Hello,

We build etchers for 200 mm wafers and need a load port for open cassettes: the station on the front of the tool where an operator hands over a cassette and our robot empties it. Operators carry cassettes with the wafers on edge; the robot needs them level. We don't want cassettes turned by hand. We need 100 ports a year, at a middling price.

The cassette holds 25 wafers at 6.35 mm pitch, the lowest 25.4 mm above its end. It is 203 mm long and 212.0 ± 0.2 mm wide, with its mouth 219 mm from its feet, and weighs 2 kg full. A 12.7 mm cross bar on its end lies 110 mm from the feet, in line with the wafer centres. For the robot, that end must be 900 mm above the floor and the wafer centres 142 mm in front of the tool's face, with 8 mm clear round the wafers in the opening.

Bays are 470 mm wide on 505 mm centres. Each has four M8 holes, 427 mm apart, 751 and 1353 mm above the floor, and a load-bearing ledge at 85 ± 3 mm. The upper bolts come with 30 mm plate washers, 3 mm thick. The port may stand out 560 mm from the tool's face at rest and 700 mm while loading. To keep sleeves out of the tool's air, the cassette must be set down at least 300 mm from that face. Operators lean on the front with 250 N.

Supplies are dry air at 0.5 to 0.6 MPa and 24 V, up to 1 A. Loading should take 8 s. Missing, badly seated or protruding loads must be reported. No single fault may move anything onto a hand, and a power or air failure must not drop the cassette. Operator and tool must each be able to stop it.

It works in a cleanroom at 20 to 25 °C, is wiped with alcohol, and must not leave cassettes charged. One technician should roll it in and fit it, so 60 kg at most, and set it from the front.

Our shop mills, turns, cuts and folds sheet, and welds. Suppliers mould, cast, extrude, plate and make boards and catalogue parts.

Regards

---

## What the bay and cassette already fix

The cassette's end sits 900 mm above the floor, so the wafers lie between 925.4 and 1077.8 mm. A window 220 mm wide from 900 to 1100 mm leaves 10 mm at each side, 25 mm below and 22 mm above.

Three loads matter: a 2 kg cassette being turned, a 250 N lean on the front edge, and the port's own weight on the tool's ledge.

## Turning the cassette 300 mm away from the tool

The cassette must turn through 90°. I put the tilt axis 241 mm from the tool's face and 884 mm above the floor.

| Layout | Cassette's nearest side to the tool | Result |
|---|---|---|
| Tilt in place | 241 + 16 = 257 mm | Misses 300 mm |
| Tilt axis 100 mm further out, no slide | 357 mm | Raises the feet from 873 to 973 mm and adds 2 kg × 9.81 × 0.1 m = 2.0 N·m of load |
| Tilt plus a 100 mm slide | 357 mm | Chosen |

Lying back, two arms hold the cassette's feet on four pads. Tabs on the arms show the way in; their tips reach 632 mm from the tool.

## A swing that air can hold

Cradle and full cassette need 3.8 N·m. Air is already at the tool, and its force is limited by pressure. An electric gearmotor would need a brake, a drive and a torque limit of its own.

| Cylinder at 0.4 MPa, 68 mm crank | Torque at the ends of the swing | Margin |
|---|---|---|
| Bore 20, rod 8 | 106 N × 48.1 mm = 5.1 N·m | 1.3 |
| Bore 25, rod 10 | 165 N × 48.1 mm = 7.9 N·m | 2.1 |

I want at least 1.5 with the air throttled, so bore 25 wins. A 90° swing takes 2 × 68 × sin 45° = 96 mm of its 100 mm stroke. A regulator lowers the pressure on the full bore to 0.335 MPa, so it pushes as hard as it pulls. Pilot-operated check valves screwed into both ports hold the cradle if a tube, the air or the power fails. Air cushions and two oil dampers soften the landings.

The slide runs on two size 12 rails with four blocks. A 16 mm bore gives 80 N toward the tool and 69 N back. Its check block traps the air on failure, and urethane bolts set both ends of travel. The slots in the table lie under the docked stage.

## A nest that knows what it holds

Corner blocks 212.4 mm apart leave 0.2 mm of play on the widest cassette. Two tapered guides take the cross bar in 12.9 mm, and these alone locate the cassette toward the tool. The seated bar presses a pin down 2 mm, which lifts a flag into a light beam. While the cradle lies back, a second sensor sees whether a cassette is there at all. A third looks up 3.6 mm beyond the docked wafers' edge, on the tool's side, and finds any that protrude.

## Hands and a closing cradle

At its rest posts, 41 mm from the axis, the cradle can close with (7.9 + 3.8) N·m / 0.041 m = 285 N. Hands must be elsewhere.

- **Guard with a door:** it must enclose the 632 mm sweep, and only 560 mm is allowed at rest.
- **Light curtain:** at a hand speed of 2000 mm/s and an estimated 0.12 s to stop, it must stand at least 240 mm beyond the sweep, at 872 mm. The limit is 700 mm.
- **Two hold-to-run buttons:** these need no floor space. They sit 360 mm apart, face down and are sunk 25 mm behind the skirt's edge. I estimate 240 mm of hand travel to the nearest nip.

Four force-guided relays in series feed the valve coils, two for the hands and two for the stop circuit. Once the stage is docked, a fifth keeps its docking coil alone supplied. The tool's permit loop runs through an emergency stop in the skirt.

## One plate as the backbone

A 470 × 1285 × 12 mm aluminium plate closes the bay and carries everything. It weighs about 18 kg; in steel it would be 53 kg and leave 7 kg for everything else. Two folded channels carry the table. Set screws level it and shims fill the gap, so clamping cannot bend the rails' seat.

Four castors carry the port to the tool. An M10 screw on the ledge then lifts it, with 10 mm of adjustment either way, and six jack screws set it plumb before M8 bolts clamp it through four upright slots. The valves, board and regulator hang on one panel behind a front door, because neighbouring ports block the sides.

## Pieces for a hundred a year

Nothing here repays a mould or die, so shapes suit standard cutters and one sheet thickness per family.

| Family | Material | Process and what it asks |
|---|---|---|
| Mounting plate, table | Aluminium 6061-T6 | Routed or milled from plate; rounded inside corners |
| Carriage, stage, arms, cylinder mounts | Aluminium 6061-T6 | Milled; few clampings, threads in reachable faces |
| Base, channels, brackets, panel | Stainless 304, 3 mm | Laser-cut and folded; 4 mm inside bends with reliefs |
| Cabinet, door, skirt | Stainless 304, 1.2 mm | Laser-cut and folded; flanges stiffen free edges |
| Pins, posts, handles, pillar | Stainless 303 | Turned from bar |
| Damper levers | Stainless 303 | Milled from flat bar |
| Corner blocks, pin guide | Acetal | Milled or turned; slides dry |
| Pads, cross-bar guides | Dissipative polypropylene | Milled from sheet; drains charge through the screws |

The main bought parts are the cylinders, valves, rails, castors, dampers, sensors, buttons, sockets, hinges, lock and fasteners.

## Building it from the plate outward

1. Screw the base, gussets and docking block to the plate, and the castor channels under the base.
2. Build the control panel on the bench and fit it, followed by the table brackets and handles.
3. On the bench, fit rails, carriage, cylinders, stage and cradle to the table.
4. Set the table on its brackets; level, shim and clamp it.
5. Connect tubes and leads.
6. Fit the skirt, connect its emergency stop, test leaks and interlocks, then fit the cabinet.

## Check against the brief

| Target | Verdict |
|---|---|
| Cassette end at 900 mm, wafer centres at 142 mm | Met with the plate flat on the tool: 884 + 16 = 900 mm and 241 − 99 = 142 mm; height adjusts ±10 mm for a ±3 mm ledge. On its castors the plate rolls in only 2 mm above the highest ledge, so the buyer must say how uneven the floor is |
| 8 mm round the wafers | Met: 10 mm at the tightest side, 9.7 mm with the narrowest cassette pushed over |
| 470 mm bay | Met in use only if the plate's 470 mm is toleranced downward. The service door, fully open, swings in front of the next bay; whether it may do so must be asked |
| 560 mm at rest, 700 mm loading | Met: 501 and 632 mm |
| Set down 300 mm from the tool | Met: 357 mm |
| 250 N lean | To be tested. A central lean puts 15 MPa in each bracket's web, and a lean over one bracket 30 MPa, but the folded rear flange also bends: its stress must be worked out first, and the flange stiffened if it would yield |
| Supplies | Met by rating: air regulated to 0.4 MPa from at least 0.5 MPa, and 0.7 A of the 1 A |
| 8 s to load | To be tested; about 6.5 s of motion estimated, out and back |
| Load faults reported | To be tested with the tool |
| No single fault moves onto a hand | Not met: a slide valve stuck open drives the stage on after the buttons are released, and a release valve stuck open lets the cradle sink. Before release the port needs a second, monitored valve that then vents the manifold unless the stage is docked, and refilling it takes time from the 8 s. One check valve stuck open has the same effect on the cradle, so these must be doubled or the rod locked. The circuit needs certification and the stopping time needs measuring |
| Cassette held on failure | To be tested, with leakage |
| Either side can stop it | To be tested |
| Cleanroom, alcohol, charge | To be tested; seats are dissipative and the cradle is earthed, but the acetal corner blocks drain no charge. Before release they must be milled from dissipative acetal, which costs more |
| 60 kg, one technician | Mass met by estimate: budget 49 kg, 54 kg at the drawn volumes. One-person fitting not met: on its castors the port tips at roughly 5°, so it must be held by both handles and never left standing unbolted, yet one technician also has bolts to fit. Before release it needs a removable support that keeps it upright until they are tight, and then a fitting test |
| Set from the front | To be tested for reach: the pressure settings lie behind the front door, the slide's speed needles under the table, and the cover comes off forward |
| 20 to 25 °C | Met at the nest: a polypropylene cassette grows about 0.16 mm over 5 °C, within its 0.2 mm of play |
| Middling price | Not costed: it needs quotes for 100 a year, and a price limit from the buyer |

The model doesn't yet include the changes needed before release: it lacks the second, monitored valve, the backup for the check valves and the removable support, and its corner blocks are still ordinary acetal.

Weak spots still open:

- Taken back from mid-swing, the cradle may briefly reach an estimated 90°/s. The dampers' load and the stopping time must be worked out at that speed, and the needles closed further if either is too high.
- The arms leave 162 mm for the cassette's feet, which must be checked against the cassette's drawing.

design.py (build123d, millimetres) builds the pieces and their assembly, and ends with product, the parts list, where each made piece names the folder of its shop programs. Its other words: bodies: what moves as one, the first standing still; joins: how the copies of a body hold; joints: a tree, each at 0 in the pose drawn; stops: copies that meet at the end of a range; loops: pins that close a linkage; followers: pushed along until they touch; order: each copy with the way it comes from, and how far; show: about six seconds of the product at work; in_place: wound, tied or threaded where it sits; carries: the load of its use; yearly: how many are made in a year; spec: the ratings, loads, sizes and flows of such a product; drives: what moves each axis; tools: tool points with their payload; harnesses: wires and cables with their ends, holds and runs, cut to length. Part 1 of 6:

FILE: design.py
"""Three datums: FRAME lies under the middle of the mounting plate's operator face (+x into the tool, +y to the operator's left),
and comes level with the floor once the port is jacked up to its tool; TABLE lies above it in the table's top; CRADLE lies in
the middle of the tilt axis. One-off pieces are dimensioned from their module's datum, repeated ones from their own middle."""
import math

from build123d import *


UP, DOWN, LEFT, RIGHT, BACK, FRONT = (0, 0, 1), (0, 0, -1), (0, 1, 0), (0, -1, 0), (1, 0, 0), (-1, 0, 0)
PITCH = {3: 0.5, 4: 0.7, 5: 0.8, 6: 1, 8: 1.25, 10: 1.5}  # metric coarse threads
CLEAR = {3: 3.4, 4: 4.5, 5: 5.5, 6: 6.6, 8: 9}  # clearance holes to ISO 273
CAP_HEAD, CAP_KEY, LOW_HEAD_KEY = {3: 5.5, 4: 7, 5: 8.5, 6: 10}, {3: 2.5, 4: 3, 5: 4, 6: 5}, {3: 2, 4: 2.5, 6: 4}
SUNK_HEAD = 2.24  # a countersunk head's diameter over its thread's
NUTS = {3: (5.5, 2.4), 4: (7, 3.2), 5: (8, 4.7), 6: (10, 5.2)}  # across flats, height
THIN_NUTS, PANEL_NUT = {6: (10, 3), 8: (13, 4), 10: (16, 5), 16: (24, 8)}, (16, 19, 3)
WASHERS = {4: (9, 4.3, 0.8), 6: (12, 6.4, 1.6)}  # outside, bore, thickness
TIGHT, SLIP = 0.02, 0.02  # a dowel's holes are reamed so much under size where it is pressed, and over size where it slips in
BUSH_OVER, RUBBER_OVER = 0.06, 0.4  # plastic and rubber bushes come so much larger than their holes
BREAK, LEAD_ANGLE = 0.5, 30  # chamfer of turned ends; slope of the faces that lead the cassette in
PIN_PLAY, PIN_HEAD, PIN_BRIM, PIN_TAIL, CLIP_PLAY, CLIP_GROOVE, CLIP_T = 0.02, 2, 1.5, 3, 0.2, 0.75, 0.7  # clevis pins, grooves to DIN 6799
SKIN, STOUT, SEAM = 1.2, 3, 0.5  # sheet of the covers, sheet of the frame, gap at a sheet's free edge
BEND_R = {SKIN: 1.2, STOUT: 4}  # inside radius by thickness
BEND_ROOT, RELIEF = {SKIN: 3, STOUT: 8}, 1.5  # how far from a flange its bend relief ends, by thickness; its width in the covers

# ---- Mounting plate; pairs are (y, z), mirrored about the middle
PLATE_W, PLATE_T, PLATE_FOOT, PLATE_TOP, PLATE_R = 470, 12, 100, 1385, 28  # port bay 470 wide on 505 centres
WINDOW_W, WINDOW_H, WINDOW_SILL, WINDOW_R = 220, 200, 900, 12  # passes 25 wafers of 200 at 6.35
SLOT_Y, SLOT_W, SLOT_L, TOP_SLOT_Z, MID_SLOT_Z = 213.5, 17, 34, 1353, 751  # for the tool's M8 bolts; the upper two come with plate washers 8.4 x 30 x 3
SLOT_PLATE_W, SLOT_PLATE_L, SLOT_PLATE_T, SLOT_PLATE_PITCH, SLOT_PLATE_SLOT = 22, 56, 5, 45, (31, CLEAR[8])  # a bolt plate over each middle slot
JACK_HOLES, JACK_OUT = [(SLOT_Y, z) for z in (141.5, 713.5, 1316)], 15  # jack screws set the plate plumb on the tool
BRACKET_HOLES = [(y, z) for y in (154, 169) for z in (754.5, 794.5, 834.5)]
GUSSET_HOLES = [(155.5, z) for z in (158, 208, 258)]
BASE_HOLES = [(70, 141), (140, 141)]
DOCK_HOLES = [(30, 110)]
COVER_HOLES = [(195, 173 + 176.5 * k) for k in range(4)]
PANEL_HOLES = [(y, z) for y in (100, 130) for z in (585.5, 785.5)]  # on the left only
HANDLE_Y, HANDLE_Z, HANDLE_D, HANDLE_L, HANDLE_THREAD = 190, 778, 20, 156, 13  # a carrying bar in each flank
STAY_H, STAY_FOOT, STAY_HOLES = 24, 40, (-18, -32)  # the handle's front bracket

# ---- Base and castors
BASE_Z, BASE_HALF, BASE_LIP, BASE_NOSE_X, BASE_NOSE_HALF = 119, 173, 150, -320, 140  # its nose passes between the cover's corners
BASE_OPENING_X, BASE_OPENING_W, KEY_HOLE, LIP_HOLES = (-285, -50), 48, 12, [(100, 140)]
GUSSET_L, GUSSET_TOP, GUSSET_IN, GUSSET_FOOT_IN, GUSSET_ROOT_X, GUSSET_CREST_X, GUSSET_TOE = 280, 268, 146, 135, -12, -35, 24
DOCK_L, DOCK_HALF, DOCK_Z, DOCK_SINK, DOCK_SCREW_X = 30, 38, (102, 118), 10, -18
LEDGE_Z, HEIGHT_L, LIFT = 85, 40, 10  # on the tool's ledge the height screw lifts the castors off the floor by LIFT, give or take as much
GROUND, FRAME = Location(), Pos(0, 0, -LIFT)
CASTOR_Y, FIXED_X, SWIVEL_X, SWIVEL_TURN = 104, -63, -222, -94  # two fixed castors by the plate, two swivelling in front
CASTOR_H, CASTOR_PLATE, CASTOR_PITCH, CASTOR_T, CASTOR_TRAIL, CASTOR_HUB = 70, 60, 48, 2, 23, 22
WHEEL_D, WHEEL_W, AXLE_D = 50, 18, 6
CHANNEL_X, CHANNEL_HALF, CHANNEL_BRIM, CHANNEL_BOLT_Y = (-268, -31), 42, 24, 56
CHANNEL_HOLES = [(x, y) for x in (-60, -150, -250) for y in (-CHANNEL_BOLT_Y, CHANNEL_BOLT_Y)]
GUSSET_FEET = [(x, CASTOR_Y + y) for x, y in CHANNEL_HOLES if y > 0]  # one bolt takes channel, base and gusset

# ---- Covers
CABINET_L, CABINET_HALF, CABINET_R, CABINET_Z, CABINET_FLANGE = 340, 185, 36, (93, 737), 17  # one wrapped sheet, flanged to the plate
CABINET_NOTCH, CABINET_LIP, CABINET_LIP_X = (40, 10), 14, (-295, -10)  # the notch is length and height; the lips stiffen its top edge
DOOR_HALF, DOOR_Z, DOOR_GAP, DOOR_FLANGE = 130, (170, 700), 1.5, 12  # a flush service door in the cabinet's front
HINGE_Y, HINGE_Z = DOOR_HALF - DOOR_GAP / 2, (DOOR_Z[0] + 70, DOOR_Z[1] - 70)
HINGE_L, HINGE_W, HINGE_T, HINGE_D, HINGE_PIN, HINGE_KNUCKLE, HINGE_GRID = 50, 30, 1.1, 4.6, 2.4, 10, (17.6, 34)
LOCK_AT = (-95, sum(DOOR_Z) / 2)
LOCK_D, LOCK_FLATS, LOCK_L, LOCK_HEAD, LOCK_PLUG, LOCK_NUT, LOCK_PLAY, LOCK_CAM = 19, 16, 16, (23, 2.5), 13, (22, 3, 2), 0.2, (35, 16, 2)
STRIKE_Y, STRIKE_LIP_Y, STRIKE_L, STRIKE_PITCH = (-145, -131), -122, 40, 26  # the door shuts on its lip, and the cam turns in behind
SKIRT_END, SKIRT_END_R, SKIRT_H, SKIRT_TAB, SKIRT_TAB_X, SKIRT_TAB_HALF = -142, 8, 107.5, 20, -415, 30  # wraps the table's overhang
SKIRT_HOLES = [(-190, 190), (-295, 190), (-400, 190), (-450, 18)]
BUTTON_AT, BUTTON_Z, BUTTON_HOLE = (-358, 180), -90, 16.2  # a button for each hand faces down, sunk behind the skirt's lower edge and out of that hand's reach of the cradle
BUTTON_SEAT, BUTTON_LEG, BUTTON_LEG_HOLES = 32, 28, [(-10, 20), (10, 20)]  # its bracket
ESTOP_AT = (142, -72)  # (y, z) in the skirt's front, beside the lying cassette
BUTTON_TRAVEL, ESTOP_TRAVEL, ESTOP_RISE = 2.5, 4, 27
FLOOR_X, FLOOR_HALF, FLOOR_HOLES = (-458, -343), 198, [(-360, 153), (-415, 153)]
FINGER_NOTCH, FINGER_R = (-378, 163), 8  # the corner of the floor's opening under each button

# ---- Table; pairs are (x, y), heights from the table's top
TABLE_Z, TABLE_L, TABLE_HALF, TABLE_T, TABLE_R = 855, 462, 202, 10, 40
TABLE = FRAME * Pos(0, 0, TABLE_Z)
POCKET_X, POCKET_Y, POCKET_DEEP, POCKET_R = -432, (38, 108), 7, 4  # hole plug and lamps sit below the table's top
PLUG_AT, PLUG_HOLE, LAMPS_AT, LAMP_HOLE = (-446, 85), 16, [(-446, y) for y in (-50, -68, -86)], 8.2
ACCESS_AT, ACCESS_SIZE, ACCESS_PITCH, ACCESS_OPENING = (-137, -114), (80, 36), 60, (42, 22)  # over the slide cylinder's rod nut
BRACKET_L, BRACKET_H, BRACKET_IN, BRACKET_TOP, BRACKET_BOTTOM, BRACKET_NECK_X, BRACKET_FLANGE_Z = 430, 103, 138, 178, 160, -20, (-110, -11)  # two channels carry the table
BRACKET_NOTCH_L, BRACKET_NOTCH_Z, BRACKET_NOTCH_R = 52, (-97, -30), 8  # room for the emergency stop and the buttons' wires
SHIMS_AT, SHIM_SIZE, SHIM_T, SHIM_PITCH = [(-54, 172), (-406, 172)], (28, 12), 0.5, 12  # two screws clamp the table on each shim
LEVEL_HOLES, LEVEL_L = [(-78, 168), (-382, 168)], 16  # set screws hold the table level while shims of up to 1 are slid under it

# ---- Slide, under the table and the docked stage
STROKE = 100
RAIL_X, RAIL_Y, RAIL_L, RAIL_W, RAIL_H, RAIL_PITCH, RAIL_SINK, RAIL_SCREWS = -145, 70, 240, 12, 8, 25, 4.5, 10  # miniature rail 12
RAIL_PIN_D, RAIL_PIN_L, RAIL_PIN_DEEP, RAIL_PIN_PITCH = 3, 8, 6, 200  # the left rail lies against two dowels
BLOCK_X, BLOCK_L, BLOCK_W, BLOCK_TOP, BLOCK_GRID = (-137, -54), 34.7, 27, 13, (15, 20)  # two runner blocks on each rail
CARRIAGE_X, CARRIAGE_HALF, CARRIAGE_T, CARRIAGE_SINK, CARRIAGE_GAP_X, CARRIAGE_GAP_W = (-156, -35), 86, 8, 3, (-146, -84), 34
CARRIAGE_TOP = -TABLE_T - BLOCK_TOP
CARRIAGE_Z = CARRIAGE_TOP - CARRIAGE_T
TONGUE_X, TONGUE_Y, TONGUE_L, TONGUE_T, TONGUE_PITCH, LEAD_BORE = -124, 40, 60, 8, 44, 5  # two tongues carry the stage through the table
ROD_SLOT_X, ROD_SLOT_W, TONGUE_SLOT = (-262, -104), 26, (TONGUE_L + STROKE + 12, TONGUE_T + 2)
HANGER_X, HANGER_Y, HANGER_T, HANGER_R, HANGER_NECK, HANGER_TOE, HANGER_HOLES, HANGER_SLEEVE_D = (-100, -56), 23, 8, 12, 16, 32, (-92, -64), 14  # two hangers carry the tilt cylinder
NEEDLE_HOLE = 8  # a screwdriver passes the hanger here to the rear cushion's needle, at any angle of the barrel
STOP_X, STOP_Z, STOP_T, STOP_HALF, STOP_Y, STOP_REACH, STOP_FLANK, STOP_CHIN = (-273, -18), -27, 12, 33, 28, 17, 14, (12, -28)  # a stop bolt at each end of the stroke
NOSE_X, NOSE_T, NOSE_R, NOSE_PITCH, NOSE_FOOT, SLIDE_Y, SLIDE_Z = -260, 8, 13, 37, (46, 5), -112, -40  # the slide cylinder's axis, and the bracket at its nose
SLIDE_SPARE = 10  # stroke that is left behind the piston, so that the stop bolts end the travel
LUG_X, LUG_T, LUG_H, LUG_Y, LUG_HOLES, JOINT_L = -90, 12, 18, (-122, -58), (-64, -78), 24  # its rod drives the carriage by a floating joint and a lug
REED_W, REED_L, BAND_T, REED_TURN = 7, 22, 0.4, 140  # two reed switches on each barrel
# ISO 6432 round cylinders
SLIDE_CYL = dict(bore=16, stroke=125, tube=17.3, cap_d=20, cap=12, nose_d=16, nose=17, rod=6, neck=22, thread=16, pivot=185, eye_w=12, eye_hole=6, eye=8, port=5, port_pitch=0.8, rod_pitch=1, cushioned=False)
TILT_CYL = dict(bore=25, stroke=100, tube=26.5, cap_d=30, cap=17, nose_d=22, nose=22, rod=10, neck=28, thread=22, pivot=176, eye_w=16, eye_hole=8, eye=12, port=9.73, port_pitch=0.907, rod_pitch=1.25, cushioned=True)

# ---- Stage base; the pivot bar and its cheeks are dimensioned from the tilt axis
PIVOT_X, PIVOT_Z, PIVOT_D, PIVOT_L, BUSH_D, TILT = -229, 29, 6, 20, 8, 90  # the tilt axis: a pin in a plain bush at each side
CRADLE = TABLE * Pos(PIVOT_X, 0, PIVOT_Z)
DECK_Z, DECK_TOP, DECK_SLOT_X = 4, 10, (-180, -108)
DECK_EDGE = [(-72, 80, 3), (-119, 80, 5), (-119, 102), (-176, 102), (-176, 96, 3.5), (-235, 96), (-235, 54, 3.5), (-262, 54, 3)]  # half the outline: x, y, corner radius
BAR_X, BAR_HALF, BAR_T, BAR_SINK, BAR_HOLES = (-14, 25), 102, 10, 4, [(1, 48), (17, 48)]
BAR_NOSE_X = -19  # holds the load sensor's beam clear of the tilted rear guide
BAR_BAY_X, BAR_BAY_Y, BAR_BAY_R = -7, (20, 63), 4.5  # room for the sensor hood's legs
CHEEK_R, CHEEK_T, CHEEK_DROP, CHEEK_HEEL, CHEEK_SINK, CHEEK_HOLES = 10, 6, 23, (24, -10), 3, [(-1, -15), (19, -15)]  # a cheek at each end of the bar
BAR_PINS, BAR_PIN_D, BAR_PIN_L = [(9, 76)], 4, 12  # dowels set the tilt axis square to the slide
CHEEK_PINS, CHEEK_PIN_D, CHEEK_PIN_L, CHEEK_PIN_DEEP = [(-6.5, -12.5), (13.5, -12.5)], 3, 10, 6.5  # dowels take the load of the tilt axis off the screws
POST_AT, POST_D, POST_H = (-188, 85), 20, 16  # the upright cradle rests on two posts
PERCH_X, PERCH_Y, PERCH_H, PERCH_SINK, PERCH_FOOT_HOLES, PERCH_HOLES = (-170, -119), (-102, -88), 15, 4, [(-153, -93), (-141, -93)], [(-164, 17), (-123.5, 17)]  # the block that carries the flag sensor
FLAG_SENSOR_X, FLAG_SENSOR_Z, FLAG_SENSOR_T, FLAG_SENSOR_HOLES, FLAG_SENSOR_EYES = (-159, -127), (7, 22), 5, [(-154, 12.5), (-136, 12.5)], (-147, -139)
SENSOR_PLATE_Z, SENSOR_PLATE_T, SENSOR_PLATE_SLOT, BEAM_Z, BEAM_D, BEAM_WINDOW = (5, 25), 4, 9, 19, 4, 7  # the block's wider window leaves room to set the beam
HOOD_X, HOOD_W, HOOD_HALF, HOOD_UNDER, HOOD_LEG, HOOD_POST_Y, HOOD_NOTCH = (-250.5, -18), 24, 59, 30, 29, 45, (14, 22)  # one hood on the stage, one at the window
SENSOR_SIZE, SENSOR_BEHIND, SENSOR_PITCH = (20, 31, 10.8), 14, 25.4  # one looks up through each hood
MOUNT_X, MOUNT_T, MOUNT_H, MOUNT_HALF, MOUNT_Y, MOUTH_SENSOR_Z = -21, 8, 20, 20, 5, HOOD_UNDER  # the protrusion sensor's beam passes 3.6 from the docked wafers' edge

# ---- The open cassette for 25 wafers of 200 that the cradle is built round
CASSETTE_L, CASSETTE_FOOT, CASSETTE_DEEP = 203, 110, 219  # along the stack; from its feet to the wafer axis and cross bar; from its feet to its mouth
CASSETTE_WALL, CASSETTE_SLOPE = 104.5, 35  # its sloping walls lie so far from the wafer axis, at this angle
WALL_PLAY, MOUTH_PLAY = 0.5, 1  # the cross bar alone locates it along x

# ---- Cradle; pairs are (x, y) or (x, z) from the tilt axis
STAGE_Z, STAGE_TOP, STAGE_HALF, SEAT_Z = 4, 14, 110, 16
PRONG_X, PRONG_END, PRONG_Y, PRONG_T = 188, 210, 90, 3  # two prongs leave the mouth free for the robot's blade
SEAT_PLATE_X, SEAT_PLATE_PLAY = (66, 122), 0.2
SIDE_BAR_X, SIDE_BAR_Y, SIDE_BAR_Z, SIDE_BAR_HOLES = (26, 98), (78, 116), (-3, 12), [(57, 92), (91, 92)]
KNUCKLE_R, KNUCKLE_END, KNUCKLE_Y, KNUCKLE_HOLE, KNUCKLE_SINK, KNUCKLE_NOTCH = 8, 29, (89.5, 100.8), (19, 95), 5, (10, 89)  # the end of each side bar that holds a pivot pin
FOOT_X, FOOT_Y, FOOT_TOP, FOOT_SINK, FOOT_HOLES = (-17, 24), (62, 108), 26, 3.5, [(6, 85), (17, 85)]  # two screws pass stage plate and foot into the arm
FOOT_RELIEF, FOOT_RELIEF_R = 0.5, 3.5  # the arm's angle runs on through its foot, so much wider
STAGE_EDGE = [(150, 66, 8), (PRONG_X, PRONG_Y, 8), (PRONG_END, PRONG_Y), (PRONG_END, STAGE_HALF), (SIDE_BAR_X[0], STAGE_HALF), (SIDE_BAR_X[0], KNUCKLE_Y[1], 3.5),
              (KNUCKLE_NOTCH[0], KNUCKLE_Y[1]), (*KNUCKLE_NOTCH, 3.5), (0, KNUCKLE_NOTCH[1]), (0, FOOT_Y[0], 2), (33, FOOT_Y[0], 6)]
ARM_X, ARM_Y, ARM_TOP, ARM_WEB, ARM_FLANGE, ARM_LEAD = (FOOT_X[0], 28), (62, 89), 214, 4, 8, 5  # the arms lie level at full tilt, and take the cassette from the operator
ARM_SHOULDER_Z, ARM_SHOULDER_R, ARM_NECK_X, ARM_NECK_R = (187, 200), 28, 15, 7
ARM_HOLES = [(-12, 86), (-3, 86)]
PAD_Y, PAD_Z, PAD_W, PAD_L, PAD_T, PAD_PITCH = 73.5, (68.5, 149.5), 13, 35, 2, 20  # shims under the pads suit a cassette with shorter feet
PAD_X = ARM_X[0] + ARM_WEB + PAD_T
WAFER_X, MOUTH_X = PAD_X + CASSETTE_FOOT, PAD_X + CASSETTE_DEEP + MOUTH_PLAY
TAB_X, TAB_Z, TAB_W, TAB_L, TAB_T, TAB_BELOW, TAB_PITCH = -0.5, 208.5, 33, 90, 4, 8, 15  # a tab on each arm's tip shows the operator the way in
NEST_W, CORNER_L, CORNER_Y, CORNER_TOP, CORNER_HOLES = 212.4, 24, (PRONG_Y, 112), 32, [(193, 95), (201, 102)]  # 200 mm cassette, 212.0 wide
CORNER_R, CORNER_LEAD, CORNER_EDGE_R = 2.5, 2, 1
GUIDE_X, GUIDE_Y, GUIDE_H, GUIDE_LEAD, GUIDE_HOLES = 26, (84, NEST_W / 2), 11, 3, [(35, 106), (55, 106)]  # side guides
HBAR_X, HBAR_Y, HBAR_W, HBAR_LUG, HBAR_LUG_W, HBAR_HOLES = (50, 113), (61, 83), 12.9, 4, 5, [(60, 72), (83, 72)]  # the cassette's cross bar, 12.7 wide
HBAR_SHIFT = 4  # slots let the guides move toward the mouth, for a cassette with longer feet
REAR_GUIDE_X, REAR_GUIDE_HALF, REAR_GUIDE_H, REAR_GUIDE_LEAD, REAR_GUIDE_SINK, REAR_GUIDE_HOLES = (39, 63), 25, 6, 1.5, 3, [(51, 19)]
RING_D, RING_SCREWS, PIN_GUIDE_D, PIN_GUIDE_T, PIN_D, PIN_TRAVEL = 26, 6, 34, 6, 5, 2  # the cassette's cross bar presses the presence pin
SPIGOT_BORE, SPIGOT_D, SPIGOT_L, PIN_BORE, COLLAR_D, COLLAR_T, PIN_TOP_R, PIN_FOOT_R = 10, 9.9, 8, 5.2, 8, 1.5, 1.5, 2  # pin guide and presence pin
FLAG_AT, FLAG_T, FLAG_H, FLAG_HUB_D, FLAG_BORE, FLAG_TOE = (-24, -9), 4, 6, 10, 3.1, 4  # presence lever
FLAG_REACH, FLAG_STEP, FLAG_DROP = 62, (26, 36), (3, 8)  # at rest the flag lies under the beam, and its step beyond the sensor's reach
FORK_PITCH, FORK_L, FORK_W, FORK_T, FORK_GAP, FORK_PIN_D = 23, 32, 12, 4, 4.4, 3
CRANK_R, CRANK_DIP, CRANK_X, CRANK_T, CRANK_HALF, CRANK_EAR, CRANK_HOLES = 68, 9, (37, 75), 4, 24, (5.7, 11.7), [(43, 18), (59, 18)]
EYE_R, EYE_W, EYE_L, EYE_TIP, EYE_NECK, EYE_SHANK_D, EYE_THREAD = 7, 9, 30, 16, 10, 17, 16  # rod eye

# ---- Dampers and their links. Each link passes over the tilt axis at half tilt, so its lever presses the damper in at both ends of the swing
LINK_LOW, LINK_W, LINK_T, LINK_Y, LINK_BUSH_D = (9, -18), 10, 3, 112, 5.5
LEVER_AT, LEVER_Y, LEVER_T, LEVER_SPARE, LEVER_LINK, LEVER_TIP = (-8.5, 49.5), 90, 12, 16.5, 25.5, 42.5  # damper lever: its pivot, and its holes from there
LEVER_STEP, LEVER_TIP_T, LEVER_NECK_R, LEVER_BUSH_L = 33, 4, 6, LEVER_T / 2  # it runs on two bushes, and is thinned beside the roller
LEVER_PIN_D, LEVER_PIN_L, THRUST_T, END_PLAY = 6, 20, 0.8, 0.1  # thrust washers, and the play along the pins at each side
KEEPER_W, KEEPER_L, KEEPER_T, KEEPER_R, KEEPER_GAP, KEEPER_PITCH = 13, 33, 2.5, 4, 13.5, 19  # keeps the lever on its pin
ROLLER_D, ROLLER_L = 12, 12  # holds the damper's cap clear of the lever's tip at half tilt
LEVER_BOSS_D, LINK_SHOULDER = 9, 4  # a boss carries the link's upper screw out to the cheek's face
SHOULDER_D, LEVER_HUB_D, LEVER_BORE, ROLLER_BORE = 4, 12, 6.04, 4.1  # pins of the linkage and what runs on them
DAMPER_X, DAMPER_Y, DAMPER_D, DAMPER_PITCH, DAMPER_STROKE, DAMPER_SPARE = 33, 99, 14, 1.5, 10, 1.5
DAMPER_THREAD, DAMPER_L, DAMPER_ROD, DAMPER_CAP, DAMPER_NUT = 66, 84, 4, (11.5, 14), (17, 5)  # the cap is diameter and length
HOLDER_Z, HOLDER_H, HOLDER_D, HOLDER_L, HOLDER_T, HOLDER_HOLES = 95, 16, 20, 47, 3, (-37, -22)

# ---- Control panel; pairs are (x, z)
PANEL_Y, PANEL_T, PANEL_L, PANEL_Z, PANEL_R, PANEL_FLANGE, PANEL_ROOT_X = 84, STOUT, 305, (310, 797), 10, 137.5, -8
PANEL_STEP_Z, EAR_X, EAR_Z = 640, -270, (372, 438)  # low down it is cut back, and an ear turns the regulator's gauge to the door
SHELF_X, SHELF_Z = (-250, -135), PANEL_Z[0] - BEND_ROOT[STOUT]  # its bottom flange carries the sockets, face down
PILLAR_AT, PILLAR_D, PILLAR_THREAD = (-296, 760), 10, 8  # braces the panel's free corner on the left table bracket
BOARD_AT, BOARD_SIZE, BOARD_T, BOARD_LIFT, BOARD_HOLES = (-95, 660), (150, 120), 1.6, 10, [(u, v) for u in (-70, 0, 70) for v in (-55, 55)]  # the board stands on six standoffs
G18, G18_PITCH, G18_CORE, PORT_DEEP, PUSH_IN_L, ELBOW_H, ELBOW_L = 9.73, 0.907, 8.8, 8, 14, 12, 17  # G1/8 ports to ISO 228, and their fittings
MANIFOLD_AT, MANIFOLD_W, MANIFOLD_L, MANIFOLD_T, MANIFOLD_GRID = (-140, 470), 68, 88, 20, (56, 76)
GALLERIES, GALLERY_L, STATIONS = (0, -16, 16), 68, (20, 0, -20)  # supply gallery first, then the exhausts; the slide, tilt and release valves
PASSAGE_D, SEAL_BORE, SEAL_CORD, SEAL_SEAT = 4, 5, 1.5, 1.15  # an O-ring round each passage to a valve
AIR_SWITCH_D, AIR_SWITCH_L, EXHAUST_D, EXHAUST_L = 16, 34, 16, 45  # pressure switch and exhaust filters
OUTLET_TURNS = [(60, 60), (135, 45), (25,)]  # the lower valves' fittings point past the upper ones'
CHECK_D, CHECK_H, PILOT_L, PILOT_H, BALANCE_D, BALANCE_H = 14, 30, 16, 8, 14, 38  # check valves with their pilot fittings, and the balance regulator
HOLD_AT, HOLD_SIZE, HOLD_PITCH, HOLD_HOLES = (-240, 610), (26, 50, 20), 14, [(0, -12), (0, 12)]  # the double check block in the slide cylinder's two tubes
VALVE_BODY, VALVE_HOLES, VALVE_OUTLETS, COIL_GLAND = (80, 18, 27), [(-24, -6), (24, 6)], (-9.5, 9.5), (46, 0, 41)
REGULATOR_AT, REGULATOR_HOLES, REGULATOR_HALF, REGULATOR_AXIS = (115, 395), [(-14, 32), (14, 32)], 20, 22  # (y, z) on the ear
SOCKET_Y, SOCKET_L, SOCKET_HOLE, INLET_L, INLET_OUT = 118, 15, 16.2, 24, 22  # the tool's lines come under the plate and up through the base
SOCKETS_AT = [(x, SOCKET_Y) for x in (-190, -155, -230)]  # (x, y) of power, signals and air
M12_D, M12_L, M12_INSERT, M12_FLANGE, M12_KEY = 12, 9, 8.2, (18, 4), 1.2  # A-coded M12 faces to IEC 61076-2-101
M12_PINS, M12_SOCKETS = (5, 4, 1), [(6.3, 9, 0.8), (2.4, 3, 0.8)]  # rings of contacts: diameter, count, contact
GROMMET_AT, GROMMET_HOLE, GROMMET_RIM, GROMMET_LIP = (-268, 738), 40, 4, 2  # the narrow lip is pushed through the panel
EARTH_STUDS, BOND_SCREW, LUG_GAP = [(-215, 332), (-40, 770)], (-92, 54), 0.8  # each clamps a ring terminal
CARRIAGE_BOND, CRADLE_BOND = (-100, 72), (8, -70)  # a wire between these two screws earths the cradle past its plastic bushes

# ---- Sockets of the control board: place along its upper (1) or lower (-1) edge, and the net of each pin
BOARD_SOCKETS = {
    "J1": (-50, -1, ["+24V_IN", "GND"]),
    "J2": (-22, -1, ["READY", "PRESENT", "MOVING", "ALARM", "OUT_COM", "LOAD", "UNLOAD", "ROBOT_CLEAR", "RESET", "IN_COM", "+24V", "PERMIT"]),
    "J3": (27, 1, ["+24V", "LAMP_1", "+24V", "LAMP_2", "+24V", "LAMP_3", "+24V", "LEFT_HAND", "LEFT_FREE", "+24V", "RIGHT_HAND", "RIGHT_FREE", "+24V", "DOCKED", "+24V", "UNDOCKED"]),
    "J4": (-30, 1, ["+24V", "TILTED", "+24V", "UPRIGHT", "+24V", "LOADED", "GND", "+24V", "SEATED", "GND"]),
    "J5": (-58, 1, ["+24V", "PROTRUDING", "GND"]),
    "J6": (33, -1, ["+24V_DOCK", "DOCK", "+24V_VALVES", "UNDOCK", "+24V_VALVES", "RAISE", "+24V_VALVES", "LOWER", "+24V_VALVES", "RELEASE", "+24V", "AIR_OK", "GND"]),
    "J7": (57, 1, ["PERMIT", "STOP_1", "PERMIT", "STOP_2"]),
}

# ---- Ways of cables and tubes. A tie is its two coordinates on the face, the way that the bundle runs, and the bundle's diameter
TIE_SIZE, TIE_FLOOR, TIE_SLOT = (15, 10, 6), 2, (4, 1.2)
TABLE_TIES = {"lamps": (-412, -28, LEFT, 5.5), "left hand": (-400, 70, RIGHT, 4.5), "right hand": (-392, -100, LEFT, 3), "front": (-380, 12, BACK, 7), "slide": (-350, -55, LEFT, 8), "table": (-345, 55, LEFT, 11)}
BAR_TIES = {"bar": (-216, 33, BACK, 4.5), "axis": (-229, -8, LEFT, 1.6)}
DECK_TIES = {"load": (-177, 36, BACK, 4.5), "flag": (-110, -72, LEFT, 3)}
PANEL_TIES = {"entry": (-282, 782, BACK, 11), "trunk": (-222, 778, BACK, 16), "board": (-165, 770, BACK, 11), "stage": (-112, 770, BACK, 8), "mouth": (-22, 778, DOWN, 3),
              "tubes high": (-182, 715, DOWN, 10.5), "tubes low": (-182, 578, DOWN, 8.5), "front coils": (-198, 532, BACK, 6), "rear coils": (-82, 532, FRONT, 8),
              "sockets": (-100, 350, BACK, 6), "corner": (-16, 415, UP, 6), "riser": (-22, 545, UP, 6),
              "supply": (-225, 355, BACK, 4)}
BASE_TIES = {"tool cables": (-180, 75, LEFT, 10), "tool air": (-225, 75, LEFT, 6)}  # take the pull of the tool's lines off the sockets
LOOP_TIE, HANGER_TIE = (-288, 680, UP, 12.5), (-64, -90, (0.4, 0, -0.9), 4)  # behind the panel; on each hanger, from the table's top
INLINE_PLUG = (-92, -62), (0.8, 0, -0.6)  # each stage sensor's lead is threaded first, and then gets its housing
STRAP_X, STRAP_Z, STRAP_W, STRAP_T, STRAP_HOLES, STRAP_TIES = -40, (-280, -128), 20, 3, (-135, -155), (-215, -270)  # carries the moving end of the hanging loop
MOUTH_LEAD_Y, FLAG_LEAD_Z, SENSOR_BOOT, THROTTLE_MOUTH = 38, 11, (-6, -18, 5.4), (20, 0, 10)
LEAD_BUSH_D, LEAD_BUSH_L, LEAD_BUSH_FLANGE = 6.5, 6, (8, 0.8)
BUTTON_TABS, ESTOP_TABS, LAMP_TABS, ESTOP_POLES = (5, 33), (13.3, 34), (4, 24), (-4.4, 4.4)  # 2.8 tabs: pitch, and depth under the seat

# ---- Worked out from the sizes above
BRACKET_FACE = -TABLE_T - SHIM_T
PANEL_FACE = PANEL_Y + PANEL_T
PILLAR_L = BRACKET_IN - PANEL_FACE
CRANK_PIN = Vector(CRANK_R, 0, 0).rotate(Axis.Y, CRANK_DIP)  # from CRADLE
THRUST = Vector(BACK).rotate(Axis.Y, CRANK_DIP - 90 - TILT / 2)  # the tilt cylinder lies along the crank pin's chord
CHORD = 2 * CRANK_R * math.sin(math.radians(TILT / 2))
TILT_SPARE = TILT_CYL["stroke"] - CHORD  # left at the upright end: at full tilt the piston meets its cap, and takes its thrust off the short stop
TILT_SHOULDER = EYE_TIP + TILT_CYL["thread"] + TILT_CYL["neck"] + TILT_SPARE
HANGER_PIN = Vector(PIVOT_X, 0, PIVOT_Z) + CRANK_PIN - THRUST * (TILT_SHOULDER + TILT_CYL["pivot"])  # from TABLE
REAR_NEEDLE = HANGER_PIN + THRUST * (TILT_CYL["eye"] + TILT_CYL["cap"] / 2)
HANGER_PIN_SIZE, CRANK_PIN_SIZE = (TILT_CYL["eye_hole"], 2 * HANGER_Y + HANGER_T, 6), (PIVOT_D, 2 * CRANK_EAR[1], 5)  # shank, grip, groove
CLIP_SEAT = CLIP_PLAY + (CLIP_GROOVE - CLIP_T) / 2
LINK_HIGH = (LEVER_AT[0] + LEVER_LINK, LEVER_AT[1])
LEVER_BOSS_TOP = BAR_HALF + CHEEK_T - LEVER_Y
LEAD_RUN = 1 / math.tan(math.radians(LEAD_ANGLE))  # depth of a lead-in for each millimetre of its width
LINK_L = math.dist(LINK_LOW, LINK_HIGH)
DAMPER_Z = LEVER_AT[1] + ROLLER_D / 2 + DAMPER_CAP[1] + DAMPER_SPARE  # the lower end of its body


# ======== Patterns, planes and features

def both(pairs, k=1):
    """The pairs, and their mirror images in coordinate k."""
    return [(u * s, v) if k == 0 else (u, v * s) for s in (1, -1) for u, v in pairs]


def grid(middles, du, dv):
    return [(u + a, v + b) for u, v in middles for a in sorted({-du / 2, du / 2}) for b in sorted({-dv / 2, dv / 2})]


def ring(d, count):
    return [(place.position.X, place.position.Y) for place in PolarLocations(d / 2, count)]


def on_x(x, pairs):
    return [(x, y, z) for y, z in pairs]


def on_y(y, pairs):
    return [(x, y, z) for x, z in pairs]


def on_z(z, pairs):
    return [(x, y, z) for x, y in pairs]


def facing(point, way, x_dir=None):
    """A place at the point with its z along the way."""
    return Location(Plane(point, x_dir or (LEFT if abs(Vector(way).X) == 1 else BACK), way))


def level(z):
    return Plane.XY.offset(z)


def side(y):
    """Sketches in (x, z); extrudes toward -y."""
    return Plane.XZ.offset(-y)


def across(x):
    """Sketches in (y, z); extrudes toward +x."""
    return Plane.YZ.offset(x)


def outline(corners):
    """A sketch of lines through corners (u, v); a corner (u, v, radius) is rounded."""
    points, runs = [Vector(c[:2]) for c in corners], []
    for k, (corner, p) in enumerate(zip(corners, points)):
        if len(corner) == 2:
            runs.append([p])
            continue
        a, b = (points[k - 1] - p).normalized(), (points[(k + 1) % len(points)] - p).normalized()
        half, r = math.radians(a.get_angle(b)) / 2, corner[2]
        runs.append([p + a * (r / math.tan(half)), p + (a + b).normalized() * (r / math.sin(half) - r), p + b * (r / math.tan(half))])
    with BuildSketch() as sketch:
        with BuildLine():
            for run, following in zip(runs, runs[1:] + runs[:1]):
                if len(run) == 3:
                    ThreePointArc(*run)
                if (following[0] - run[-1]).length > 1e-6:
                    Line(run[-1], following[0])
        make_face()
    return sketch.face()


def symmetric(half, k=1):
    """Corners of an outline from one half, which is mirrored in coordinate k."""
    return [*half, *[(-u, v, *r) if k == 0 else (u, -v, *r) for u, v, *r in reversed(half)]]


def rectangle(us, vs, r=0):
    return outline([(u, v, r) if r else (u, v) for u, v in ((us[0], vs[0]), (us[1], vs[0]), (us[1], vs[1]), (us[0], vs[1]))])


def folded(path, t):
    """Section of a bent sheet that lies to the left of the path; a corner's inside radius is the usual one, or its third number."""
    points = [Vector(p[:2]) for p in path]
    lefts = [(b - a).normalized().rotate(Axis.Z, 90) for a, b in zip(points, points[1:])]
    near, far = [], []
    for corner, p, m, n in zip(path, points, lefts[:1] + lefts, lefts + lefts[-1:]):
        q, turn, r = p + (m + n) * (t / (1 + m.dot(n))), m.cross(n).Z, corner[2] if len(corner) > 2 else BEND_R[t]
        radii = ([], []) if abs(turn) < 1e-6 else ([r + t], [r]) if turn > 0 else ([r], [r + t])
        near.append((p.X, p.Y, *radii[0]))
        far.append((q.X, q.Y, *radii[1]))
    return outline(near + far[::-1])


def block(xs, ys, zs, mode=Mode.ADD):
    with Locations((min(xs), min(ys), min(zs))):
        Box(abs(xs[1] - xs[0]), abs(ys[1] - ys[0]), abs(zs[1] - zs[0]), align=Align.MIN, mode=mode)


def rounds(points, way, d, length, mode=Mode.ADD):
    with Locations(*[facing(p, way) for p in points]):
        Cylinder(d / 2, length, align=(Align.CENTER, Align.CENTER, Align.MIN), mode=mode)


def holes(points, way, d, depth):
    rounds(points, way, d, depth, Mode.SUBTRACT)


def blind_threads(points, way, m, engaged):
    """Tapped 1.5 pitches past the screw's tip, and drilled 1.5 further."""
    holes(points, way, m, engaged + 1.5 * PITCH[m])
    holes(points, way, m - PITCH[m], engaged + 3 * PITCH[m])


def counterbores(points, way, m, depth, sunk):
    holes(points, way, CLEAR[m], depth)
    holes(points, way, CAP_HEAD[m] + 1, sunk)


def countersinks(points, way, m, depth):
    holes(points, way, CLEAR[m], depth)
    with Locations(*[facing(p, way) for p in points]):
        Cone(SUNK_HEAD * m / 2, m / 2, 0.62 * m, align=(Align.CENTER, Align.CENTER, Align.MIN), mode=Mode.SUBTRACT)


def turned(profile):
    """Revolves corners (r, z) about z."""
    revolve(Plane.XZ * outline(profile), Axis.Z)


def hexagon(flats, z, height, mode=Mode.ADD):
    corner = Vector(flats / math.sqrt(3), 0)
    extrude(level(z) * outline([tuple(corner.rotate(Axis.Z, 60 * k))[:2] for k in range(6)]), height, mode=mode)


def span(middle, length):
    return middle - length / 2, middle + length / 2


def tie_holes(*ties):
    return [tie[:2] for tie in ties]


SLOT_PLATE_HOLES = grid(both([(SLOT_Y, MID_SLOT_Z)], 0), 0, SLOT_PLATE_PITCH)
TABLE_HOLES = grid(SHIMS_AT, SHIM_PITCH, 0)
CASTOR_HOLES = grid([(FIXED_X, 0), (SWIVEL_X, 0)], CASTOR_PITCH, CASTOR_PITCH)
BUTTON_SCREWS = [(BUTTON_AT[0] + x, BUTTON_Z + z) for x, z in BUTTON_LEG_HOLES]
FIXED_LEAF_HOLES, DOOR_LEAF_HOLES = [grid([(HINGE_Y + s * HINGE_GRID[0] / 2, z) for z in HINGE_Z], 0, HINGE_GRID[1]) for s in (1, -1)]
STRIKE_HOLES = grid([(sum(STRIKE_Y) / 2, LOCK_AT[1])], 0, STRIKE_PITCH)
RAIL_HOLES = [((k - (RAIL_SCREWS - 1) / 2) * RAIL_PITCH, 0) for k in range(RAIL_SCREWS)]
TABLE_RAIL_HOLES = both([(RAIL_X + x, RAIL_Y) for x, _ in RAIL_HOLES])
BLOCKS_AT = both([(x, RAIL_Y) for x in BLOCK_X])
TONGUE_HOLES = grid(both([(TONGUE_X, TONGUE_Y)]), TONGUE_PITCH, 0)
LEAD_HOLES = both([(TONGUE_X, TONGUE_Y)])
STOP_HOLES = both([(x, STOP_Y) for x in STOP_X])
NOSE_HOLES = grid([(NOSE_X + NOSE_T / 2, SLIDE_Y)], 0, NOSE_PITCH)
MOUNT_HOLES = both([(MOUNT_X + MOUNT_T / 2, MOUNT_Y)])
LOAD_SENSOR_HOLES = grid([(0, DECK_TOP + SENSOR_SIZE[0] - SENSOR_BEHIND)], SENSOR_PITCH, 0)
MOUTH_SENSOR_HOLES = grid([(0, MOUTH_SENSOR_Z - SENSOR_BEHIND)], SENSOR_PITCH, 0)
RING_HOLES = [(WAFER_X + x, y) for x, y in ring(RING_D, RING_SCREWS)]
RAIL_PINS = grid([(RAIL_X, RAIL_Y + (RAIL_W + RAIL_PIN_D) / 2)], RAIL_PIN_PITCH, 0)
MOUTH_LEAD = (MOUNT_X - SENSOR_SIZE[2] / 2, MOUTH_LEAD_Y)
PASSAGES = [(u, v) for v in STATIONS for u in GALLERIES]
STATION_HOLES = [(u, station + v) for station in STATIONS for u, v in VALVE_HOLES]
PANEL_MANIFOLD_HOLES = grid([MANIFOLD_AT], *MANIFOLD_GRID)
PANEL_BOARD_HOLES = [(BOARD_AT[0] + u, BOARD_AT[1] + v) for u, v in BOARD_HOLES]
PANEL_HOLD_HOLES = [(HOLD_AT[0] + u, HOLD_AT[1] + v) for u, v in HOLD_HOLES]
PANEL_REGULATOR_HOLES = [(REGULATOR_AT[0] + u, REGULATOR_AT[1] + v) for u, v in REGULATOR_HOLES]


# ======== Frame

def make_mounting_plate():
    half = PLATE_W / 2
    with BuildPart() as plate:
        extrude(across(0) * outline([(-half, PLATE_FOOT, 3), (half, PLATE_FOOT, 3), (half, PLATE_TOP, PLATE_R), (-half, PLATE_TOP, PLATE_R)]), PLATE_T)
        with BuildSketch(across(0)):
            with Locations((0, WINDOW_SILL + WINDOW_H / 2)):
                RectangleRounded(WINDOW_W, WINDOW_H, WINDOW_R)
            with Locations(*both([(SLOT_Y, TOP_SLOT_Z), (SLOT_Y, MID_SLOT_Z)], 0)):
                SlotOverall(SLOT_L, SLOT_W, rotation=90)
        extrude(amount=PLATE_T, mode=Mode.SUBTRACT)
        holes(on_x(0, both(JACK_HOLES + BRACKET_HOLES + GUSSET_HOLES + BASE_HOLES + DOCK_HOLES, 0)), BACK, 6, PLATE_T)
        holes(on_x(0, PANEL_HOLES), BACK, 5, PLATE_T)
        holes(on_x(0, SLOT_PLATE_HOLES), BACK, 4, PLATE_T)
        blind_threads(on_x(0, both(COVER_HOLES, 0)), BACK, 3, 7)
        countersinks(on_x(PLATE_T, both([(HANDLE_Y, HANDLE_Z)], 0)), FRONT, 6, PLATE_T)
    return plate.part


def make_slot_plate():
    """Takes the head of an M8 bolt over the middle slot."""
    with BuildPart() as plate:
        with BuildSketch():
            RectangleRounded(SLOT_PLATE_W, SLOT_PLATE_L, 2)
            SlotOverall(*SLOT_PLATE_SLOT, rotation=90, mode=Mode.SUBTRACT)
        extrude(amount=SLOT_PLATE_T)
        holes(on_z(0, grid([(0, 0)], 0, SLOT_PLATE_PITCH)), UP, CLEAR[4], SLOT_PLATE_T)
    return plate.part


def make_docking_block():
    """Its M10 screw stands on the tool's ledge and sets the height."""
    with BuildPart() as dock:
        block((-DOCK_L, 0), span(0, 2 * DOCK_HALF), DOCK_Z)
        counterbores(on_x(-DOCK_L, both(DOCK_HOLES, 0)), BACK, 6, DOCK_L, DOCK_SINK)
        holes([(DOCK_SCREW_X, 0, DOCK_Z[0])], UP, 10, DOCK_Z[1] - DOCK_Z[0])
    return dock.part


def make_base():
    """The rear lip is screwed to the mounting plate, and the front one steadies the cabinet cover."""
    front = SKIN - CABINET_L
    with BuildPart() as base:
        extrude(side(BASE_HALF) * folded([(front, BASE_LIP), (front, BASE_Z), (0, BASE_Z), (0, BASE_LIP)], STOUT), 2 * BASE_HALF)
        for s in (1, -1):
            block((front, BASE_NOSE_X), (s * BASE_NOSE_HALF, s * BASE_HALF), (BASE_Z, BASE_LIP), Mode.SUBTRACT)
        holes(on_x(front, both(LIP_HOLES, 0)), BACK, 3, STOUT)
        holes(on_x(0, both(BASE_HOLES, 0)), FRONT, CLEAR[6], STOUT)
        holes(on_z(BASE_Z, both([(x, CASTOR_Y + y) for x, y in CHANNEL_HOLES])), UP, CLEAR[5], STOUT)
        holes([(DOCK_SCREW_X, 0, BASE_Z)], UP, KEY_HOLE, STOUT)  # for the height screw's key
        extrude(level(BASE_Z) * rectangle(BASE_OPENING_X, span(0, BASE_OPENING_W), 12), STOUT, mode=Mode.SUBTRACT)  # the tool's lines come in here, and air and particles leave
        holes(on_z(BASE_Z, tie_holes(*BASE_TIES.values())), UP, 3, STOUT)
    return base.part

def make_left_gusset():
    foot, flange = BASE_Z + STOUT, BASE_LIP + SEAM
    root = foot + BEND_ROOT[STOUT]
    with BuildPart() as gusset:
        web = [(GUSSET_ROOT_X, root), (GUSSET_ROOT_X, GUSSET_TOP), (GUSSET_CREST_X, GUSSET_TOP), (-GUSSET_L, foot + GUSSET_TOE), (-GUSSET_L, root)]
        extrude(side(BASE_HALF) * outline(web), STOUT)
        extrude(across(-GUSSET_L) * folded([(GUSSET_FOOT_IN, foot), (BASE_HALF, foot), (BASE_HALF, root)], STOUT), GUSSET_L + GUSSET_ROOT_X)
        extrude(level(flange) * folded([(0, GUSSET_IN), (0, BASE_HALF), (GUSSET_ROOT_X, BASE_HALF)], STOUT), GUSSET_TOP - flange)
        holes(on_x(0, GUSSET_HOLES), FRONT, CLEAR[6], STOUT)
        holes(on_z(foot, GUSSET_FEET), UP, CLEAR[5], STOUT)
    return gusset.part


def make_right_gusset():
    return mirror(make_left_gusset(), Plane.XZ)


def make_castor_channel():
    brim, top = CHANNEL_HALF + CHANNEL_BRIM, BASE_Z - LIFT - CASTOR_H - STOUT
    with BuildPart() as channel:
        hat = [(-brim, top), (-CHANNEL_HALF, top), (-CHANNEL_HALF, 0), (CHANNEL_HALF, 0), (CHANNEL_HALF, top), (brim, top)]
        extrude(across(CHANNEL_X[0]) * folded(hat, STOUT), CHANNEL_X[1] - CHANNEL_X[0])
        holes(on_z(0, CASTOR_HOLES), UP, CLEAR[6], STOUT)
        holes(on_z(top, CHANNEL_HOLES), UP, CLEAR[5], STOUT)
    return channel.part


def make_left_table_bracket():
    top, bottom, neck, (low, high) = BRACKET_FACE, -TABLE_T - BRACKET_H, BRACKET_NECK_X, BRACKET_FLANGE_Z
    with BuildPart() as bracket:
        section = [(BRACKET_TOP, top), (BRACKET_IN, top), (BRACKET_IN, bottom), (BRACKET_BOTTOM, bottom)]
        extrude(across(-BRACKET_L) * folded(section, STOUT), BRACKET_L + neck)
        block((neck, neck + STOUT), (BRACKET_IN, BRACKET_IN + STOUT), (bottom + BEND_ROOT[STOUT], top - BEND_ROOT[STOUT]))  # between the bend reliefs
        extrude(level(low) * folded([(neck + STOUT, BRACKET_IN), (0, BRACKET_IN), (0, BRACKET_TOP)], STOUT), high - low)
        extrude(side(BRACKET_IN + STOUT) * rectangle(span(-BRACKET_L, 2 * BRACKET_NOTCH_L), BRACKET_NOTCH_Z, BRACKET_NOTCH_R), STOUT, mode=Mode.SUBTRACT)
        holes(on_x(0, [(y, z - TABLE_Z) for y, z in BRACKET_HOLES]), FRONT, CLEAR[6], STOUT)
        holes(on_z(top, TABLE_HOLES), DOWN, CLEAR[4], STOUT)
        holes(on_z(top, LEVEL_HOLES), DOWN, 4, STOUT)
        holes(on_z(bottom, FLOOR_HOLES), UP, 3, STOUT)
        holes([(x - HANDLE_L, BRACKET_IN, HANDLE_Z - TABLE_Z) for x in STAY_HOLES], LEFT, CLEAR[5], STOUT)
        holes([(PILLAR_AT[0], BRACKET_IN, PILLAR_AT[1] - TABLE_Z)], LEFT, CLEAR[4], STOUT)
        holes(on_y(BRACKET_IN, BUTTON_SCREWS), LEFT, 3, STOUT)
    return bracket.part


def make_right_table_bracket():
    return mirror(make_left_table_bracket(), Plane.XZ)


def make_table_shim():
    """Its two slots open toward -y, so that it slides in round the slackened screws."""
    long, wide = SHIM_SIZE
    with BuildPart() as shim:
        with BuildSketch():
            RectangleRounded(long, wide, 1)
            with Locations(*grid([(0, -wide / 2)], SHIM_PITCH, 0)):
                SlotCenterToCenter(wide, CLEAR[4], rotation=90, mode=Mode.SUBTRACT)
        extrude(amount=SHIM_T)
    return shim.part


def make_button_bracket():
    """Reaches out from a table bracket's web; the button seats on its underside, z = 0."""
    web = BRACKET_IN + STOUT - BUTTON_AT[1]
    with BuildPart() as bracket:
        extrude(across(-BUTTON_SEAT / 2) * folded([(web, BUTTON_LEG), (web, 0), (BUTTON_SEAT / 2, 0)], STOUT), BUTTON_SEAT)
        holes([(0, 0, 0)], UP, BUTTON_HOLE, STOUT)
        holes(on_y(web, BUTTON_LEG_HOLES), LEFT, CLEAR[3], STOUT)
    return bracket.part


def tapped_bar(d, length, m, engaged):
    """A round bar, chamfered and tapped at both ends."""
    with BuildPart() as bar:
        rounds([(0, 0, 0)], UP, d, length)
        chamfer(bar.edges().filter_by(GeomType.CIRCLE), BREAK)
        blind_threads([(0, 0, 0)], UP, m, engaged)
        blind_threads([(0, 0, length)], DOWN, m, engaged)
    return bar.part


def make_handle():
    return tapped_bar(HANDLE_D, HANDLE_L, 6, HANDLE_THREAD)


def make_handle_stay():
    web = BRACKET_IN + STOUT - HANDLE_Y
    with BuildPart() as stay:
        extrude(level(-STAY_H / 2) * folded([(-STAY_FOOT, web), (0, web), (0, HANDLE_D / 2 - 1)], STOUT), STAY_H)
        holes([(0, 0, 0)], FRONT, CLEAR[6], STOUT)
        holes([(x, web, 0) for x in STAY_HOLES], LEFT, CLEAR[5], STOUT)
    return stay.part


# ======== Table and covers

def make_table():
    under = -TABLE_T
    with BuildPart() as table:
        extrude(level(under) * outline(symmetric([(0, TABLE_HALF), (-TABLE_L, TABLE_HALF, TABLE_R)])), TABLE_T)
        for s in (1, -1):
            extrude(rectangle((-TABLE_L - 2 * POCKET_R, POCKET_X), [s * y for y in POCKET_Y], POCKET_R), -POCKET_DEEP, mode=Mode.SUBTRACT)
            extrude(rectangle(*map(span, (TONGUE_X - STROKE / 2, s * TONGUE_Y), TONGUE_SLOT), 4), under, mode=Mode.SUBTRACT)
        extrude(rectangle(ROD_SLOT_X, span(0, ROD_SLOT_W), 5), under, mode=Mode.SUBTRACT)
        extrude(rectangle(*map(span, ACCESS_AT, ACCESS_OPENING), 5), under, mode=Mode.SUBTRACT)
        holes(on_z(0, [PLUG_AT]), DOWN, PLUG_HOLE, TABLE_T)
        holes(on_z(0, LAMPS_AT), DOWN, LAMP_HOLE, TABLE_T)
        holes(on_z(0, STOP_HOLES), DOWN, CLEAR[4], TABLE_T)
        holes(on_z(0, grid([ACCESS_AT], ACCESS_PITCH, 0) + MOUNT_HOLES + both([(HOOD_X[1], HOOD_POST_Y)])), DOWN, 3, TABLE_T)
        holes(on_z(0, [MOUTH_LEAD]), DOWN, LEAD_BUSH_D, TABLE_T)
        holes(on_z(under, RAIL_PINS), UP, RAIL_PIN_D - TIGHT, RAIL_PIN_DEEP + 1)
        blind_threads(on_z(under, TABLE_RAIL_HOLES + both(SKIRT_HOLES) + tie_holes(*TABLE_TIES.values())), UP, 3, 5)
        blind_threads(on_z(under, both(TABLE_HOLES) + NOSE_HOLES), UP, 4, 6.2)
    return table.part


def make_access_cover():
    with BuildPart() as cover:
        with BuildSketch():
            RectangleRounded(*ACCESS_SIZE, 2)
            with GridLocations(ACCESS_PITCH, 1, 2, 1):
                Circle(CLEAR[3] / 2, mode=Mode.SUBTRACT)
        extrude(amount=SKIN)
    return cover.part


def make_skirt():
    """Hangs from the table's underside, z = 0, by a flange along each side and a tab in front."""
    root = -BEND_ROOT[SKIN]
    with BuildPart() as skirt:
        extrude(level(-SKIRT_H) * folded(symmetric([(SKIRT_END, TABLE_HALF), (-TABLE_L, TABLE_HALF, TABLE_R - SKIN)]), SKIN), SKIRT_H - SEAM)
        fillet(skirt.edges().filter_by(Axis.Y).group_by(Axis.X)[-1].group_by(Axis.Z)[0], SKIRT_END_R)
        block((SKIRT_TAB_X - RELIEF, 0), span(0, PLATE_W), (root, 0), Mode.SUBTRACT)  # bend reliefs
        block(span(-TABLE_L, SKIRT_TAB), span(0, 2 * (SKIRT_TAB_HALF + RELIEF)), (root, 0), Mode.SUBTRACT)
        tab = [(TABLE_HALF, root), (TABLE_HALF, 0), (TABLE_HALF - SKIRT_TAB, 0)]
        for path in (tab, [(-y, z) for y, z in reversed(tab)]):
            extrude(across(SKIRT_TAB_X) * folded(path, SKIN), SKIRT_END - SKIRT_TAB_X)
        extrude(side(SKIRT_TAB_HALF) * folded([(SKIRT_TAB - TABLE_L, 0), (-TABLE_L, 0), (-TABLE_L, root)], SKIN), 2 * SKIRT_TAB_HALF)
        holes(on_z(0, both(SKIRT_HOLES)), DOWN, CLEAR[3], SKIN)
        holes(on_x(-TABLE_L, [ESTOP_AT]), BACK, BUTTON_HOLE, SKIN)
    return skirt.part


def make_skirt_floor():
    with BuildPart() as floor:
        notch = [(FLOOR_X[1], FINGER_NOTCH[1], 2), (*FINGER_NOTCH, FINGER_R), (FINGER_NOTCH[0], FLOOR_HALF, 2)]
        extrude(outline(symmetric([*notch, (FLOOR_X[0], FLOOR_HALF, TABLE_R - 4)])), SKIN)
        holes(on_z(0, both(FLOOR_HOLES)), UP, CLEAR[3], SKIN)
    return floor.part
